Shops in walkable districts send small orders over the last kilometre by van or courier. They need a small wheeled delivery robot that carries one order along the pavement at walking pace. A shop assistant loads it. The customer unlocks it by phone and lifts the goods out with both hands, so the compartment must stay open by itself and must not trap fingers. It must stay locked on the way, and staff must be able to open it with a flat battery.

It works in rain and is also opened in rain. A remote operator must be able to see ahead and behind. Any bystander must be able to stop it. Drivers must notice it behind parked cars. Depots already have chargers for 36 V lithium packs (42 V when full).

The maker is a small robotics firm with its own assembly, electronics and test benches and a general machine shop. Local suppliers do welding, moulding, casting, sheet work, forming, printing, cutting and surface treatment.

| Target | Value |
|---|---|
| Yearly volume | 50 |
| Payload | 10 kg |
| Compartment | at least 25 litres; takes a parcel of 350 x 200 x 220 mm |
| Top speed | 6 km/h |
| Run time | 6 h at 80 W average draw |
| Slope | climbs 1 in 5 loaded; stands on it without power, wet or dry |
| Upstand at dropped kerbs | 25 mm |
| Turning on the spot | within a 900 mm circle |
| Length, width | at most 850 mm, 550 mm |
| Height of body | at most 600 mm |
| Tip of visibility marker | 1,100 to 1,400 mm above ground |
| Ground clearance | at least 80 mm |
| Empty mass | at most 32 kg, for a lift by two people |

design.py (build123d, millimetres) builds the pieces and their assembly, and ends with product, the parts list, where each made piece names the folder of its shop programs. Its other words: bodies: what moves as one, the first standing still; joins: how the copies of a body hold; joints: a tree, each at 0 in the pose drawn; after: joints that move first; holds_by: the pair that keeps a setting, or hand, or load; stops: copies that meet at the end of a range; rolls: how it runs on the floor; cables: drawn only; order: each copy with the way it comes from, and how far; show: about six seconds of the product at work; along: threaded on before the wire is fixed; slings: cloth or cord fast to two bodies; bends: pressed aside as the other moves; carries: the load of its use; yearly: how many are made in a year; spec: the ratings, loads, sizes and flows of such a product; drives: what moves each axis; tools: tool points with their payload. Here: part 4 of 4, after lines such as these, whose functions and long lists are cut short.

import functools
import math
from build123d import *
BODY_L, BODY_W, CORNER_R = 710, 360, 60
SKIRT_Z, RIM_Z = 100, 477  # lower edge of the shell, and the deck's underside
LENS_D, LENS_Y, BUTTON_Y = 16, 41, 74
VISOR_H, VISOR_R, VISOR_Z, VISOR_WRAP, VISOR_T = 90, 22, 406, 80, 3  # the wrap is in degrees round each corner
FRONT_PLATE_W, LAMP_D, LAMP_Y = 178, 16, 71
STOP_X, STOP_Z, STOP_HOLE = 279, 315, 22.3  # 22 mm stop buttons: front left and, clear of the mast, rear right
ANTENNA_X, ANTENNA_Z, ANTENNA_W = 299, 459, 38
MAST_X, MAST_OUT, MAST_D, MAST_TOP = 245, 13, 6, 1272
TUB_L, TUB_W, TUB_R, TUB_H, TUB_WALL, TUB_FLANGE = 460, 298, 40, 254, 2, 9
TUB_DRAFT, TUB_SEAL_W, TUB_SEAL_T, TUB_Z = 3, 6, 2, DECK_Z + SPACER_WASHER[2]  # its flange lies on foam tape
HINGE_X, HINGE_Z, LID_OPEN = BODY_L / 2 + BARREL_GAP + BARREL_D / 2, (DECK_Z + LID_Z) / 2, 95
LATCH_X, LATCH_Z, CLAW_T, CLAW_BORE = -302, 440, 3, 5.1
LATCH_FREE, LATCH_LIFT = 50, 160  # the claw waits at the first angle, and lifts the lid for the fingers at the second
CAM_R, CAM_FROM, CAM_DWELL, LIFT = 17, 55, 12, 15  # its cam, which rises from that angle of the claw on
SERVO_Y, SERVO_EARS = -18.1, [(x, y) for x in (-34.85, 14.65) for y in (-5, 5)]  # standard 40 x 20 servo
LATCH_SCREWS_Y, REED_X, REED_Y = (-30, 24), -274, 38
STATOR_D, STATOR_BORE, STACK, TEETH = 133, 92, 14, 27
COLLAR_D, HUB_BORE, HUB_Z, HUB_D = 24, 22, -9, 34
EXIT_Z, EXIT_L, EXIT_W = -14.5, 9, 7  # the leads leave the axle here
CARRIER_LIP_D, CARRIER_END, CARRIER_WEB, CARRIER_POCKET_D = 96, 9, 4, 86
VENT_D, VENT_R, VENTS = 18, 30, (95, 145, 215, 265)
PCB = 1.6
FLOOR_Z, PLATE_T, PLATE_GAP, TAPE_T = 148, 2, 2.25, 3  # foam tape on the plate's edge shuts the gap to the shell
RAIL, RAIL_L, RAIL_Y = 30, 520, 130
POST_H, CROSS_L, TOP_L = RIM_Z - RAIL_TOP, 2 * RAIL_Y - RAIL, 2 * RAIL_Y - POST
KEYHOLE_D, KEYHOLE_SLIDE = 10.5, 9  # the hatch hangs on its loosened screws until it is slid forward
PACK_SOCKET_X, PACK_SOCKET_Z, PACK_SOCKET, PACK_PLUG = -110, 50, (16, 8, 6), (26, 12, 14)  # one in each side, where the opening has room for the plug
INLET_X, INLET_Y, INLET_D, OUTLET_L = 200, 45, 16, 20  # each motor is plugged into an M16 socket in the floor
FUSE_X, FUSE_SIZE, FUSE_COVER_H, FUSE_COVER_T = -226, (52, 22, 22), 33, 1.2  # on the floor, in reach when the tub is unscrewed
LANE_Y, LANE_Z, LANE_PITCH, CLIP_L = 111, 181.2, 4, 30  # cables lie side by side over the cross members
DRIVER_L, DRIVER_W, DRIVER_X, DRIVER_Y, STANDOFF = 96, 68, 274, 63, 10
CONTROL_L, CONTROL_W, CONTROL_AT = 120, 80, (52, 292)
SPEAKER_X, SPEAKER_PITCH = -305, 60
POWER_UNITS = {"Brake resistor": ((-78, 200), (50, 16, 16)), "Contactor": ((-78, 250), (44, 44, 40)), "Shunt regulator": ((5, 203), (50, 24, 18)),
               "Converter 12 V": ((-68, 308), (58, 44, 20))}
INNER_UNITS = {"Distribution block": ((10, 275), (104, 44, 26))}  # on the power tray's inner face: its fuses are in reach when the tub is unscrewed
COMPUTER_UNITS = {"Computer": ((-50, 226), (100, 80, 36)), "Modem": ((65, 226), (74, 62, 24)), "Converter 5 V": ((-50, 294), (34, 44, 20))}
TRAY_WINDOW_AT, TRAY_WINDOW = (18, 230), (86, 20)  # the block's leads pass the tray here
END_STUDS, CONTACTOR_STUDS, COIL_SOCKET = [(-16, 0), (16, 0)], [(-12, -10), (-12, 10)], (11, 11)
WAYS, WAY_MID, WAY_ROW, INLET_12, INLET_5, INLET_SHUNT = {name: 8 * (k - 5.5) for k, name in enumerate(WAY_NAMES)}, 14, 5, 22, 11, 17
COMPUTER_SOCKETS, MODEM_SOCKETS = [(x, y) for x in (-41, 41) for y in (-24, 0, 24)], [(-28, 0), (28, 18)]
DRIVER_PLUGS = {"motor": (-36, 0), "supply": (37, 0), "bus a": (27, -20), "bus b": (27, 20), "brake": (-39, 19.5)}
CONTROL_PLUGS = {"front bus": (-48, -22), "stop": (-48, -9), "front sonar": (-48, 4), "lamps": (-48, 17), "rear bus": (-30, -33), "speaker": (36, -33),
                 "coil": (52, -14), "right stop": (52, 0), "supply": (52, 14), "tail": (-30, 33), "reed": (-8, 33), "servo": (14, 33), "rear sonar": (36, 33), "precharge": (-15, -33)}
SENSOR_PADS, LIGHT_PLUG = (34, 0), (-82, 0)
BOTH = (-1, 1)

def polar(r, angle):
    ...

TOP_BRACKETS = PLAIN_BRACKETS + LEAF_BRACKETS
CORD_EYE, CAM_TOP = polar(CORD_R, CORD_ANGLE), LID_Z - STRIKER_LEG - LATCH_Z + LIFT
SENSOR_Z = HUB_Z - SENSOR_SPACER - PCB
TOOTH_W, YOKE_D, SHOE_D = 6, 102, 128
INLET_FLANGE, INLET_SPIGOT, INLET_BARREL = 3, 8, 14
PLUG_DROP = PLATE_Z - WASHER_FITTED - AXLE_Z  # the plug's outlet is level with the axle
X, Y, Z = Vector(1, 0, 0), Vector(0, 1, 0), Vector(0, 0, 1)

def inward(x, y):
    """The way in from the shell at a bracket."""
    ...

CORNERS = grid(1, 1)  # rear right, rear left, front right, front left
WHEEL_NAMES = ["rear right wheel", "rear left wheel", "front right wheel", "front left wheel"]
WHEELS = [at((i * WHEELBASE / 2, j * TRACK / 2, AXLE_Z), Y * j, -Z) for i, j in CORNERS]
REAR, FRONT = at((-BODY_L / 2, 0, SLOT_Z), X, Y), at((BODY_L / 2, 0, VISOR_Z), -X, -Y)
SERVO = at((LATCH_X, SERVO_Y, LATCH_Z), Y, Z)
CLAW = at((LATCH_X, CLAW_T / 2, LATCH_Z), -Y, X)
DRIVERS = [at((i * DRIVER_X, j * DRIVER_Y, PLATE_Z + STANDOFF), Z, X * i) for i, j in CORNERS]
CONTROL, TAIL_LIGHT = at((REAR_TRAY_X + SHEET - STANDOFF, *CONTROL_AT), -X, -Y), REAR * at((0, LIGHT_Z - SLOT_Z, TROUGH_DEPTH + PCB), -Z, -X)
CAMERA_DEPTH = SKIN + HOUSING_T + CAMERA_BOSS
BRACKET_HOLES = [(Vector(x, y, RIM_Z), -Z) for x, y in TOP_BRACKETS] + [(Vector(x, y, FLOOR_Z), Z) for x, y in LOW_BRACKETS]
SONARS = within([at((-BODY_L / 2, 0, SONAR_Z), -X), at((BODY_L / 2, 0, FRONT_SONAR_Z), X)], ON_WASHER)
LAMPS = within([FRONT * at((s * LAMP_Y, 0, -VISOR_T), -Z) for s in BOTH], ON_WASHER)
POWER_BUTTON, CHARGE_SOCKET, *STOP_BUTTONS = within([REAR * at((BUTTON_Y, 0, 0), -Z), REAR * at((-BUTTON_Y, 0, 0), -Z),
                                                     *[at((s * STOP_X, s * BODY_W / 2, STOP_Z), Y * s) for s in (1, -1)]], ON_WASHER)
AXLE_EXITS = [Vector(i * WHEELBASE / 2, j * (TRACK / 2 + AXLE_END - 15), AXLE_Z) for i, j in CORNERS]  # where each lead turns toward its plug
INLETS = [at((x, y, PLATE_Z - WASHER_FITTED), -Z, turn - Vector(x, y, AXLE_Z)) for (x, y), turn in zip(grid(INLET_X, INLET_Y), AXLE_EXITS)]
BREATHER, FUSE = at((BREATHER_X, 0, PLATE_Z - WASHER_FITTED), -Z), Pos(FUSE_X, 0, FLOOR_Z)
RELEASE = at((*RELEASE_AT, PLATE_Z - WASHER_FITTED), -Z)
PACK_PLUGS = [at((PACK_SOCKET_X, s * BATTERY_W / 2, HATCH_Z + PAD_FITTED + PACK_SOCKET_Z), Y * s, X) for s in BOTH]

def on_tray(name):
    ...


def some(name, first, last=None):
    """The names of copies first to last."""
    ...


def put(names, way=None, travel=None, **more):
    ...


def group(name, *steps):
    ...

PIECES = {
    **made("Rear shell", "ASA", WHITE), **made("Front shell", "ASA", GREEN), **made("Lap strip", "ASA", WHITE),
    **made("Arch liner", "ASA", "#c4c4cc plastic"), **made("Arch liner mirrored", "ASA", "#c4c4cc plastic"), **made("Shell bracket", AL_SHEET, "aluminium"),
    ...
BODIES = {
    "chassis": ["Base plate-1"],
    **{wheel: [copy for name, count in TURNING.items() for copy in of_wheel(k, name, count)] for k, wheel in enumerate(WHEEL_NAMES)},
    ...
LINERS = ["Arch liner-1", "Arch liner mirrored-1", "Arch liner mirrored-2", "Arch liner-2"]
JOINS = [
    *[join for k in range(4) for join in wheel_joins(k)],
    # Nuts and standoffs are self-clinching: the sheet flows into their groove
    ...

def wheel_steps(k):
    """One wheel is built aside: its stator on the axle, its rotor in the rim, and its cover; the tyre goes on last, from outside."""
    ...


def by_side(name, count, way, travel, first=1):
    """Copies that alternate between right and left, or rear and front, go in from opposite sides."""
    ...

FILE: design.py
ORDER = [
    group("floor", put(["Base plate-1"]), put(some("Standoff", 1, 16), -Z, 20), put(some("Hatch nut", 1, 6), Z, 20), put(some("Unit nut", 17, 20) + some("Hatch spacer", 1, 6), -Z, 20),
          put(some("Motor socket washer", 1, 4) + ["Breather washer-1", "Release plug washer-1"], -Z, 20), put(some("Motor socket", 1, 4) + ["Breather-1", "Release plug-1"], -Z, 30),
          put(some("Motor socket nut", 1, 4) + ["Breather nut-1", "Release nut-1"], Z, 30), put(["Floor seal-1"], Z, 30),
          put(some("Driver board", 1, 4) + ["Loudspeaker-1", "Fuse holder-1", "Fuse cover-1"], Z, 50), put(some("Board screw", 1, 16) + some("Unit screw", 17, 20), Z, 50)),
    group("ladder", put(some("Cross member", 1, 2)), put(some("Cross member nut", 1, 4), Y, 240), *by_side("Cross member screw", 4, Y, 40), put(some("Rail", 1, 2), X, RAIL_L),
          put(some("Rail nut", 1, 14), X, RAIL_L), put(some("Cable clip", 1, 4), Z, 20)),
    *[group(name, put(some("Top member", k + 1)),
            put(some("Top member nut", 2 * k + 1, 2 * k + 2) + (some("Top member nut", 9, 14) if k else some("Top member nut", 5, 8)), Y, 260), *by_side("Top member screw", 2, Y, 30, 2 * k + 1),
            put(some("Post", 2 * k + 1, 2 * k + 2), -Z, 40), put(some("Post nut", 2 * k + 1, 2 * k + 2) + some("Post nut", 4 * k + 5, 4 * k + 8), -Z, POST_H))
      for k, name in enumerate(("rear portal", "front portal"))],
    group("power tray", put(["Power tray-1"]), put(some("Unit nut", 1, 8) + some("Standoff", 17, 20) + ["Edge guard-1"], X, 20), put(some("Unit nut", 9, 10), -X, 20),
          put([f"{name}-1" for name in POWER_UNITS] + ["Control board-1"], -X, 60), put(some("Unit screw", 1, 8) + some("Board screw", 17, 20), -X, 60),
          put(["Distribution block-1"], X, 40), put(some("Unit screw", 9, 10), X, 40)),
    group("computer tray", put(["Computer tray-1"]), put(some("Unit nut", 11, 16), -X, 20), put([f"{name}-1" for name in COMPUTER_UNITS], X, 50), put(some("Unit screw", 11, 16), X, 50)),
    group("claw", put(["Servo horn-1"]), put(["Claw-1"], Y, 20), put(some("Claw screw", 1, 2), Y, 20)),
    group("latch", put(["Latch housing-1"]), put(["@claw"], path=[[0, 0.5, 0], [-60, 0, 0]]), put(["Servo case-1", "Servo output-1"], -Y, 50), put(some("Servo screw", 1, 4), -Y, 50),
          put(["Claw dowel-1"], Y, 60), put(["Reed switch-1"], Z, 30), put(["Pan hose-1"], -Z, 30), put(["Hose tie-2"], in_place="tied")),
    group("battery", put(["Hatch-1"]), put(some("Strap nut", 1, 4), -Z, 20), put(["Hatch seal-1", "Battery pad-1"], Z, 20), put(["Battery-1"], Z, 30), put(some("Battery strap", 1, 2), Z, 90),
          put(some("Strap screw", 1, 4), Z, 100), put(["Power plug-1"], -Y, 60), put(["Signal plug-1"], Y, 60)),
    *[group(f"bracket {k}", put(some("Shell bracket", k)), put(some("Bracket nut", k), way, 35)) for k, (_, way) in enumerate(BRACKET_HOLES, 1)],
    group("socket", put(["Mast socket-1"]), put(some("Socket insert", 1, 2), Y, 20)),
    group("rear end", put(["Rear shell-1"]), put(["Rear housing-1"], X, 520), put(["Tail lens-1"], -X, 20), put(some("Lens seal", 1, 2), X, 520),
          put(["Light board-1", "Camera-1"], X, 520),
          put(some("Light screw", 1, 2) + some("Camera screw", 1, 2), X, 520), put(["Power button washer-1", "Charge socket washer-1", "Sonar washer-1"], -X, 20),
          put(["Power button-1", "Charge socket-1", "Sonar-1"], -X, 50), put(["Power button nut-1", "Panel nut-1", "Sonar nut-1"], X, 520),
          put(["Stop button washer-2"], -Y, 20), put(["Stop button-2"], -Y, 60), put(["Stop button nut-2"], path=[[0, 60, 0], [520, 0, 0]])),
    group("front housing", put(["Front housing-1"]), put(some("Lens seal", 3, 4), -X, 80), put(["Camera-2"], -X, 80), put(some("Camera screw", 3, 4), -X, 80), put(["Antenna-1"], Z, 30)),
    group("front end", put(["Front shell-1"]), put(["@front housing"], -X, 220), put(["Visor-1", "Sonar washer-2"], X, 70), put(some("Headlamp washer", 1, 2), X, 20),
          put(some("Headlamp", 1, 2) + ["Sonar-2"], X, 70), put(some("Panel nut", 2, 3) + ["Sonar nut-2"], -X, 220),
          put(["Stop button washer-1"], Y, 20), put(["Stop button-1"], Y, 60),
          put(["Stop button nut-1"], path=[[0, -60, 0], [-160, 0, 0]]), put(["@socket"], -Y, 30), put(some("Socket screw", 1, 2), path=[[0, 40, 0], [-120, 0, 0]])),
    group("shell", put(["@rear end"]), put(["@front end"], X, 60),
          *[put([copy], path=[[0, -40 * j, 0], [0, 0, -220]]) for copy, (_, j) in zip(LINERS, CORNERS)],
          *[put(some("Lap strip", k), path=[[0, -20 * s, 0], [0, 0, 220]]) for k, s in enumerate(BOTH, 1)]),
    *[step for k in range(4) for step in wheel_steps(k)],
    group("backing", put(["Backing plate-1"]), put(some("Striker nut", 1, 2), Z, 20)),
    *[group(f"beam {k}", put(some("Lid beam", k)), put(some("Lid nut", 2 * k - 1, 2 * k) + some("Lid nut", 2 * k + 3, 2 * k + 4), Z, 30)) for k in (1, 2)],
    group("lid", put(["Lid liner-1"]), put(["@backing"], Z, 20), put(["@beam 1"], Z, 20), put(["@beam 2"], Z, 20), put(["Lid magnet-1"], Z, 20), put(["Lid core-1"], Z, 30), put(["Lid-1"], Z, 40),
          put(["Striker-1", "Gasket-1"] + some("Lid leaf", 1, 2) + some("Spacer washer", 9, 12), -Z, 20), put(some("Strap bar", 3, 4), -Z, 20),
          put(some("Striker screw", 1, 2) + some("Lid screw", 1, 4) + some("Bar screw", 5, 8), -Z, 40)),
    group("deck", put(["Deck-1"]), put(["Deck seal-1"], -Z, 20), *[put([f"@bracket {k}"], -Z, 40) for k in range(1, len(TOP_BRACKETS) + 1)],
          put(some("Shell washer", 1, 7) + ["Deck leaf-1"], Z, 20), put(some("Shell screw", 1, 7) + some("Leaf screw", 1, 2), Z, 20),
          put(["Antenna window-1", "Tub seal-1", "Latch collar-1"] + some("Lid buffer", 1, 4) + some("Spacer washer", 1, 4), Z, 20)),
    group("flag", put(["Mast-1"]), put(["Pennant-1"], Z, 130)),
    # The chassis
    put(["@ladder"]), put(["@rear portal"], Z, 30), put(["@front portal"], Z, 30), put(some("Post screw", 1, 4), -Z, 60),
    put(["@floor"], -Z, 60), put(some("Plate screw", 1, 6), -Z, 50), *[put([f"@block {k}"], -Z, 50) for k in range(1, 5)], put(some("Block screw", 1, 8), -Z, 60),
    put(some("Corner bracket", 1, 2), path=[[30, 0, 0], [0, 0, 320]]), put(some("Corner bracket", 3, 4), path=[[-30, 0, 0], [0, 0, 320]]), put(some("Corner rail screw", 1, 4), Z, 320),
    put(some("Corner post screw", 1, 2), path=[[40, 0, 0], [0, 0, 300]]), put(some("Corner post screw", 3, 4), path=[[-40, 0, 0], [0, 0, 300]]),
    put(["@power tray"], -X, 110), put(["@computer tray"], X, 110),
    *[put(some(name, first, first + 3), way, 110) for name in ("Tray washer", "Tray screw") for first, way in ((1, -X), (5, X))],
    put(["@latch"], -X, 110), put(some("Latch screw", 1, 2), -X, 110), put(["Drain spout-1"], -Z, 70), put(["Hose tie-1"], in_place="tied"), put(["Drain valve-1"], -Z, 70),
    # Shell and wheels
    *[put([f"@bracket {k}"], path=[[0, 0, 5], list(inward(p.X, p.Y) * -40)]) for k, (p, way) in enumerate(BRACKET_HOLES, 1) if way == Z],
    put(some("Shell washer", 8, 13), -Z, 70), put(some("Shell screw", 8, 13), -Z, 70), put(["@shell"], Z, 400),
    *[put([f"@{wheel}"], Y * j, 90) for wheel, (_, j) in zip(WHEEL_NAMES, CORNERS)], put(some("Axle cap", 1, 4), -Z, 130), put(some("Axle cap screw", 1, 16), -Z, 140),
    put(some("Motor plug", 1, 4), -Z, 150),
    put(["@deck"], Z, 60), put(some("Deck washer", 1, 4), Z, 30), put(some("Deck screw", 1, 4), Z, 30), put(["Tub-1"], Z, 280), put(some("Tub screw", 1, 4), Z, 30),
    put(some("Spacer washer", 5, 8), Z, 20), put(some("Strap bar", 1, 2), Z, 20), put(some("Bar screw", 1, 4), Z, 30),
    # The finished lid is laid on with the claw turned open, and a cartridge is pressed into each end of the hinge
    put(["@lid"], Z, 60), *[put([f"Hinge cartridge-{k}", f"Hinge shaft-{k}"], Y * s, 150) for k, s in enumerate(BOTH, 1)],
    put(some("Check strap", 1, 2), in_place="threaded"),  # with the lid open
    # The pack is plugged in on the ground, on its long leads; the hatch goes over the screws' heads and slides back, and they are tightened
    put(some("Hatch screw", 1, 6), -Z, 160), put(["@battery"], path=[[KEYHOLE_SLIDE, 0, 0], [0, 0, -230]]),
    put(["@flag"], Z, 220),
]


def lead(d, colour, *corners):
    """A cable in the chassis through these corners, each rounded to 3.3 diameters."""
    points = [Vector(p) for p in corners]
    ways = [(b - a).normalized() for a, b in zip(points, points[1:])]
    through = [(points[0], ways[0])]
    for corner, before, after in zip(points[1:], ways, ways[1:]):
        leg = 3.3 * d * math.tan(math.radians(before.get_angle(after)) / 2)
        through += [(corner - before * leg, before), (corner + after * leg, after)]
    through.append((points[-1], ways[-1]))
    return {"d": d, "finish": f"{colour} plastic", "through": [["chassis", list(p), list(way)] for p, way in through]}


def wires(colours, across, *corners):
    """Single wires side by side, at the pitch of the plugs' pins."""
    return [lead(1.4, colour, *[Vector(p) + across * 2.5 * (k - (len(colours) - 1) / 2) for p in corners]) for k, colour in enumerate(colours)]


def spot(place, x, y, z):
    return (place * Pos(x, y, z)).position


def terminal(name, x, y, rise=-5):
    """A point in a socket of a tray's unit, or on a stud above its face."""
    return spot(on_tray(name), x, y, {**POWER_UNITS, **COMPUTER_UNITS}[name][1][2] + rise)


def moved(p, x=None, y=None, z=None):
    return Vector(*[old if new is None else new for old, new in zip(p, (x, y, z))])


def level(p, x):
    """Straight out of a terminal to the plane x, where its cable turns."""
    return p, moved(p, x=x)


def lane(side, k, start, end):
    y = side * (LANE_Y - k * LANE_PITCH)
    return (start, y, LANE_Z), (end, y, LANE_Z)


def control_plug(name, x):
    return level(spot(CONTROL, *CONTROL_PLUGS[name], PCB + 1), x)


def turned_pair(name, x, socket, to_plus):
    """Red and black from a plug of the control board to a socket whose pins stand at right angles to the plug's; to_plus leads from its middle to its plus pin."""
    return [lead(1.4, colour, *[p + Y * 1.25 * pole for p in control_plug(name, x - 1.25 * pole)], *level(socket + to_plus * pole, x - 1.25 * pole)[::-1])
            for pole, colour in POLES.items()]


def driver_plug(k, name, z, along=0):
    """Down from the height z into a plug of driver k."""
    p = spot(DRIVERS[k], DRIVER_PLUGS[name][0] + along, DRIVER_PLUGS[name][1], PCB + 1)
    return moved(p, z=z), p


def motor_leads(k):
    """Phases, sensor and brake wires leave the axle's window singly, and run in one sheath through the axle to the plug; a second lead joins socket and driver."""
    wheel, sheath, socket = functools.partial(spot, WHEELS[k]), EXIT_Z - 12, spot(INLETS[k], 0, 0, -INLET_BARREL)
    low, (vent_x, vent_y), beside = EXIT_Z - 0.7, polar(VENT_R, VENTS[0]), socket + X * 5.5 * CORNERS[k][0]
    brake = [*[lead(1, colour, wheel(1.2, 1.7 * s, sheath), wheel(1.2, 1.7 * s, low), wheel(20 - s, 1.7 * s, low), wheel(20 - s, 8, low - 1.8), wheel(vent_x, vent_y - s, low),
                    wheel(vent_x, vent_y - s, HUB_Z + CARRIER_WEB)) for colour, s in zip(PAIR, BOTH)],
             *wires(PAIR, Y * CORNERS[k][0], beside, moved(beside, z=174), *driver_plug(k, "brake", 174))]
    return [lead(6, "black", wheel(0, 0, sheath), AXLE_EXITS[k], spot(INLETS[k], OUTLET_L, 0, PLUG_DROP)), lead(6, "black", socket, moved(socket, z=192), *driver_plug(k, "motor", 192)),
            *[lead(1.8, colour, wheel(-1.2, y, sheath), wheel(-1.2, y, EXIT_Z + 1.7), wheel(20, y, EXIT_Z + 1.7), wheel(*polar(YOKE_D / 2, angle), -STACK / 2 - 4.2))
              for colour, y, angle in (("yellow", -1.9, -52), ("green", 0, 14), ("blue", 1.9, 52))],
            lead(2, "grey", wheel(1.2, 0, sheath), wheel(1.2, 0, low), wheel(16, 0, low), wheel(24, -3, SENSOR_Z + PCB + 1.2), wheel(*SENSOR_PADS, SENSOR_Z + PCB + 1.2)), *brake]


def block_way(name, pole, z):
    """Down from a terminal of the distribution block to the height z; pole 1 is plus."""
    p = spot(on_tray("Distribution block"), WAYS[name], 5 - INNER_UNITS["Distribution block"][1][1] / 2, WAY_MID + pole * WAY_ROW)
    return p, moved(p, z=z)


def through_tray(name, pole, x):
    """From the distribution block through the tray's window to the plane x."""
    p, corner = block_way(name, pole, TRAY_WINDOW_AT[1] - 3 * pole)
    return p, corner, moved(corner, x=x)


def branch(d, name, unit_name, inlet, x):
    """A fused pair from the distribution block to a unit on the tray's outer face."""
    return [lead(d, POLES[pole], *through_tray(name, pole, x), *level(terminal(unit_name, inlet, -3 * pole), x)[::-1]) for pole in BOTH]


def driver_supply(k, pole):
    """One wire from the distribution block to driver k. Those of the front drivers run along the right side."""
    over, plug = driver_plug(k, "supply", 195 - 3 * pole if k < 2 else LANE_Z, 2.5 * pole)
    if k < 2:
        return lead(3, POLES[pole], *through_tray(f"driver {k}", pole, -287 - 3 * pole), over, plug)
    way, corner = block_way(f"driver {k}", pole, 236 - 9 * k + 2 * pole)
    start, end = lane(-1, 2 * (k - 2) + (pole < 0), -200, plug.X - 20 * (k - 2))
    return lead(3, POLES[pole], way, corner, moved(corner, y=start[1]), start, end, *[moved(end, y=25)] * (k - 2), over, plug)


def converter_supply(pole):
    """One 36 V wire from the distribution block along the right side, to the 5 V converter above the computer."""
    way, corner = block_way("5 V", pole, 227 + 2 * pole)
    start, end = lane(-1, 4 + (pole < 0), -200, 272)
    inlet, turn = level(terminal("Converter 5 V", -INLET_5, 3 * pole), 307 + 2 * pole)
    return lead(2.2, POLES[pole], way, corner, moved(corner, y=start[1]), start, end, moved(turn, z=LANE_Z), turn, inlet)


PAIR, POLES = ("red", "black"), {1: "red", -1: "black"}
SLACK_X, SLACK_Y = 45, 90  # the pack's leads lie in a loop beside it, so that it can be lowered to the ground and unplugged there
FUSE_OUT, FUSE_IN = (spot(FUSE, *p, FUSE_SIZE[2] + 4) for p in END_STUDS)
USB_REAR, USB_FRONT = (spot(end, 0, 0, CAMERA_DEPTH + 8) for end in (REAR, FRONT))
CORD_TOP, CORD_END = spot(CLAW, *CORD_EYE, CLAW_T), spot(RELEASE, 0, 0, -12)


def computer_socket(k, x):
    return level(terminal("Computer", *COMPUTER_SOCKETS[k]), x)[::-1]


def pack_lead(d, colour, side, rise, *rest):
    start = spot(PACK_PLUGS[side > 0], PACK_PLUG[0] / 2, 0, PACK_PLUG[2] / 2) + Z * rise
    return lead(d, colour, start, moved(start, SLACK_X), moved(start, SLACK_X, side * SLACK_Y), moved(start, -150, side * SLACK_Y), *rest)


# Rails
#   36 V: battery, 40 A, through the 30 A main fuse to the distribution block; 4 mm2. Each branch has a blade fuse there, to suit its wire.
#     Ahead of the contactor: 12 V converter 5 A and 5 V converter 3 A (0.75 mm2), precharge 3 A at each end (0.35 mm2).
#     Behind it: four drivers (10 A in the phases, 6 A from the rail) and the shunt regulator, 15 A each (1.5 mm2). The charge lead has its fuse in the pack.
#   12 V: converter, 5 A, to the control board, which feeds contactor coil, lamps, sonars, amplifier and the servo's 6 V regulator.
#   5 V: converter, 5 A, to the computer, which feeds cameras and modem over USB. The converter sits on the computer's tray: 4.4 A lose 0.03 V in 0.16 m of 0.75 mm2.
# Loads and sensors
#   Hub motors (4 A rated, 10 A peak), their Hall sensors and encoders: a driver each, by one sheathed lead through the axle. There is no fan.
#   Brakes (0.33 A to lift, a quarter of that power to stay lifted): each driver's brake output, by the same lead.
#   Drivers, control board and computer: one four-core bus, CAN and PERMIT, from the rear right driver to the computer.
#   Stop buttons: in series with each other, the contactor's coil, the controller's switch and the latched watchdog's. Any of them drops the contactor, and also PERMIT,
#     which shuts the drivers' gates and lets the brakes close even if the contact has welded. The computer stays on.
#   Precharge: a transistor and 22 ohm on the control board fill the drivers' 1760 uF in 0.2 s, with 1.9 A at most; the contactor closes once the board measures them full.
#   Shunt regulator: above 45 V it switches the brake resistor across the drivers' rail (430 W peak), so that they can brake on a full or cold pack.
#   Latch servo, reed switch, both sonars, headlamps, tail light and loudspeaker: a plug and a lead each, on the control board.
#     The reed switch reports the lid down, and the servo's fourth wire the claw's angle: the robot counts as locked only with both.
#   Plugs on the control board fit each other's sockets only where the pins are the same: supply VH 2, precharge Micro-Fit 2, both stop buttons XA 2, coil XA 3, servo XA 4,
#     both lamp leads PH 2, reed switch PH 3, loudspeaker PH 4, both sonars XH 3, bus XH 4. XH 2 is kept for the brakes, on the drivers.
#   Power button and charge socket: the battery's protection board. Antenna: a twin coaxial lead to the modem.
CABLES = [
    pack_lead(4, "red", -1, -2.5, (-165, -25, 190), FUSE_IN + Vector(2, -2, 0)),
    pack_lead(4, "black", -1, 2.5, (-175, -20, 202), *block_way("pack", -1, 202)[::-1]),
    lead(4, "red", FUSE_OUT + Y * 3, *block_way("pack", 1, FUSE_OUT.Z)[::-1]),
    *[lead(4, "red", *through_tray(name, 1, x), Vector(x, -28, stud.Z - 6), moved(stud, y=-46), stud + Y * 3)
      for name, x, stud in zip(("contactor out", "contactor in"), (-300, -308), (terminal("Contactor", *p, 4) for p in CONTACTOR_STUDS))],
    *[lead(1.4, "orange", *through_tray(name, 1, -270), *[p + Y * 1.25 * s for p in control_plug("precharge", -292)[::-1]]) for name, s in zip(("precharge out", "precharge in"), BOTH)],
    *[driver_supply(k, pole) for k in range(4) for pole in BOTH],
    *[cable for k in range(4) for cable in motor_leads(k)],
    *branch(3, "shunt", "Shunt regulator", -INLET_SHUNT, -302), *branch(2.2, "12 V", "Converter 12 V", INLET_12, -320), *[converter_supply(pole) for pole in BOTH],
    *[lead(3, "white", *level(terminal("Shunt regulator", INLET_SHUNT, 3 * s), -290), moved(stud + Y * 18, -290, z=stud.Z + 5 * (s + 1)), stud + Y * 3)
      for s, stud in zip(BOTH, (terminal("Brake resistor", *p, 4) for p in END_STUDS))],
    lead(3.5, "black", *level(terminal("Converter 12 V", -INLET_12, 0), -296), *control_plug("supply", -296)[::-1]),
    *[lead(2.2, POLES[pole], *level(terminal("Converter 5 V", INLET_5, 3 * pole), 318 + 2 * pole), *[p - Z * 3 * pole for p in computer_socket(3, 318 + 2 * pole)]) for pole in BOTH],
    *turned_pair("coil", -313, terminal("Contactor", *COIL_SOCKET), Z * 1.25),
    # Bus
    lead(3, "violet", *driver_plug(0, "bus a", 175)[::-1], *driver_plug(1, "bus b", 175)),
    lead(3, "violet", *control_plug("rear bus", -DRIVER_X - DRIVER_PLUGS["bus a"][0]), driver_plug(1, "bus a", 200)[1]),
    lead(3, "violet", *control_plug("front bus", -298), *lane(1, 5, -298, 285), *driver_plug(3, "bus b", LANE_Z)),
    lead(3, "violet", *driver_plug(3, "bus a", 173)[::-1], *driver_plug(2, "bus b", 173)),
    lead(3, "violet", *driver_plug(2, "bus a", 175)[::-1], (330, -91, 175), *computer_socket(0, 330)),
    # Stop buttons, sonars and lamps; the lamps' red wires lie on pin 1 of their plugs, 12 V
    lead(3, "yellow", *control_plug("stop", -303), *lane(1, 3, -303, 300), (300, 128, 215), (STOP_X, 128, 260), (STOP_X, 128, STOP_Z), spot(STOP_BUTTONS[0], 0, 0, -40)),
    lead(3, "yellow", *control_plug("right stop", -288), (-288, -100, CONTROL_AT[1]), (-STOP_X, -125, STOP_Z), spot(STOP_BUTTONS[1], 0, 0, -40)),
    lead(3, "grey", *control_plug("front sonar", -308), *lane(1, 2, -308, 322), *level(spot(SONARS[1], 0, 0, -20), 322)[::-1]),
    lead(3, "grey", *control_plug("rear sonar", -300), *level(spot(SONARS[0], 0, 0, -20), -300)[::-1]),
    *wires(PAIR, -Y, *control_plug("lamps", -313), *lane(1, 1, -313, 312), (312, LAMP_Y + 3, 250), *level(spot(LAMPS[0], 0, 0, -24) + Y * 3, 312)[::-1]),
    *wires(PAIR, Z, *level(spot(LAMPS[0], 0, 0, -24) - Y * 3, 320), (320, 0, VISOR_Z + 20), *level(spot(LAMPS[1], 0, 0, -24), 320)[::-1]),
    *turned_pair("tail", -300, spot(TAIL_LIGHT, *LIGHT_PLUG, -0.5), -Z),
    # Latch, loudspeaker, power button and charge socket
    *wires(("white", "orange", "red", "brown"), Y, *control_plug("servo", -286), *[(x, SERVO_Y - 22, z) for x, z in ((-286, 370), (LATCH_X - 14, 400), (LATCH_X - 14, 460), (LATCH_X, 460))],
           spot(SERVO, 10.1, 0, -22)),
    *wires(("white", "white"), Y, *control_plug("reed", -284), (REED_X, REED_Y, 400), (REED_X, REED_Y, RIM_Z - 21)),
    *wires(PAIR, Y, *control_plug("speaker", SPEAKER_X - 8), (SPEAKER_X - 8, 8, 190), (SPEAKER_X - 8, 8, FLOOR_Z + 19)),
    pack_lead(3, "grey", 1, 2.5, (-165, 28, 196), (-200, 21, LANE_Z), (-298, 21, LANE_Z), (-335, 66, 230), (-312, BUTTON_Y, 360), *level(spot(POWER_BUTTON, 0, 0, -30), -312)[::-1]),
    pack_lead(3.5, "black", 1, -2.5, (-158, 22, 191), (-190, 16, LANE_Z), (-295, 16, LANE_Z), (-332, -BUTTON_Y, 230), (-332, -BUTTON_Y, 320), (-318, -BUTTON_Y, 360),
              *level(spot(CHARGE_SOCKET, 0, 0, -22), -318)[::-1]),
    # Cameras, modem and antenna
    lead(3, "black", *level(USB_REAR, -324), (-324, LANE_Y, 340), *lane(1, 0, -324, 328), *computer_socket(5, 328)),
    lead(3, "black", *level(USB_FRONT, 312), *computer_socket(2, 312)),
    lead(3, "black", *level(terminal("Modem", *MODEM_SOCKETS[0]), 308), *computer_socket(4, 308)),
    lead(2.8, "black", (ANTENNA_X - ANTENNA_W / 2, 0, ANTENNA_Z + 6), (269, 0, ANTENNA_Z + 6), (269, 0, 330), (298, 50, 285), *level(terminal("Modem", *MODEM_SOCKETS[1]), 298)[::-1]),
    # Release cord: the plug is unscrewed from below and pulled 45 mm, which turns the claw open against the idle servo, and begins to lift the lid
    {"d": 1.5, "finish": "orange fabric", "through": [["claw", list(CORD_TOP), list(Y)], ["claw", list(CORD_TOP + Vector(0, 8, -5)), list(-Z)], ["chassis", list(CORD_END), list(-Z)]]},
]

LID_LIFTED = math.degrees((LIFT + 0.3) / (HINGE_X - LATCH_X))

product = {
    "name": "Four-wheel delivery robot",
    "yearly": 50,
    "pieces": PIECES,
    "bodies": BODIES,
    "joins": JOINS,
    "joints": [
        *[{"name": wheel, "type": "hinge", "on": "chassis", "moves": wheel, "at": list(place.position), "axis": [0, 1, 0]} for wheel, place in zip(WHEEL_NAMES, WHEELS)],
        # From 68 degrees on, the claw's cam bears on the striker's tip and lifts the lid, which a hand takes on from there
        {"name": "latch", "type": "hinge", "on": "chassis", "moves": "claw", "at": [LATCH_X, 0, LATCH_Z], "axis": [0, -1, 0], "range": [0, LATCH_LIFT]},
        # The lid stays where it is left above 43 degrees; below, its weight lets it down against the cartridges, onto the gasket or the claw's cam
        {"name": "lid", "type": "hinge", "on": "chassis", "moves": "lid", "at": [HINGE_X, 0, HINGE_Z], "axis": [0, 1, 0], "range": [0, LID_OPEN], "after": {"latch": LATCH_FREE},
         "holds_by": ["Hinge cartridge-1", "Hinge shaft-1"]},
    ],
    "slings": [[copy, "chassis", "lid"] for copy in some("Check strap", 1, 2)],
    "bends": [["Gasket-1", "Deck-1"]],
    "stops": [{"joint": "lid", "at": 0, "between": ["Gasket-1", "Deck-1"]}],
    "drives": [
        *[{"joint": wheel, "by": [f"Stator-{k}", f"Magnet ring-{k}"], "rated": 5, "peak": 12, "speed": 765, "brake": True} for k, wheel in enumerate(WHEEL_NAMES, 1)],
        {"joint": "latch", "by": ["Servo case-1", "Servo output-1"], "rated": 0.66, "peak": 2, "speed": 350, "brake": False},
    ],
    "rolls": {"along": [1, 0, 0], "wheels": [[wheel, f"Tyre-{k}"] for k, wheel in enumerate(WHEEL_NAMES, 1)]},
    "tools": [{"on": "Tub-1", "at": [0, 0, TUB_Z - TUB_H + TUB_WALL], "payload_kg": 10}],
    "carries": [{"on": ["Tub-1"], "newtons": 100}],
    "cables": CABLES,
    "order": ORDER,
    "show": [{"move": {"roll": 600}, "seconds": 2}, {"light": True, "seconds": 0.3}, {"move": {"latch": LATCH_FREE}, "seconds": 0.3},
             {"move": {"latch": LATCH_LIFT, "lid": LID_LIFTED}, "seconds": 0.5}, {"move": {"lid": LID_OPEN}, "seconds": 1.2}, {"move": {"latch": LATCH_FREE}, "seconds": 0.4},
             {"move": {"lid": 0}, "seconds": 1.1}, {"move": {"latch": 0}, "seconds": 0.3}, {"move": {"roll": 0}, "seconds": 1.5}],
    "spec": {"size": [BODY_L, None, MAST_TOP], "grams": 25000, "volts": 36, "watts": 80, "run_hours": 6},
}
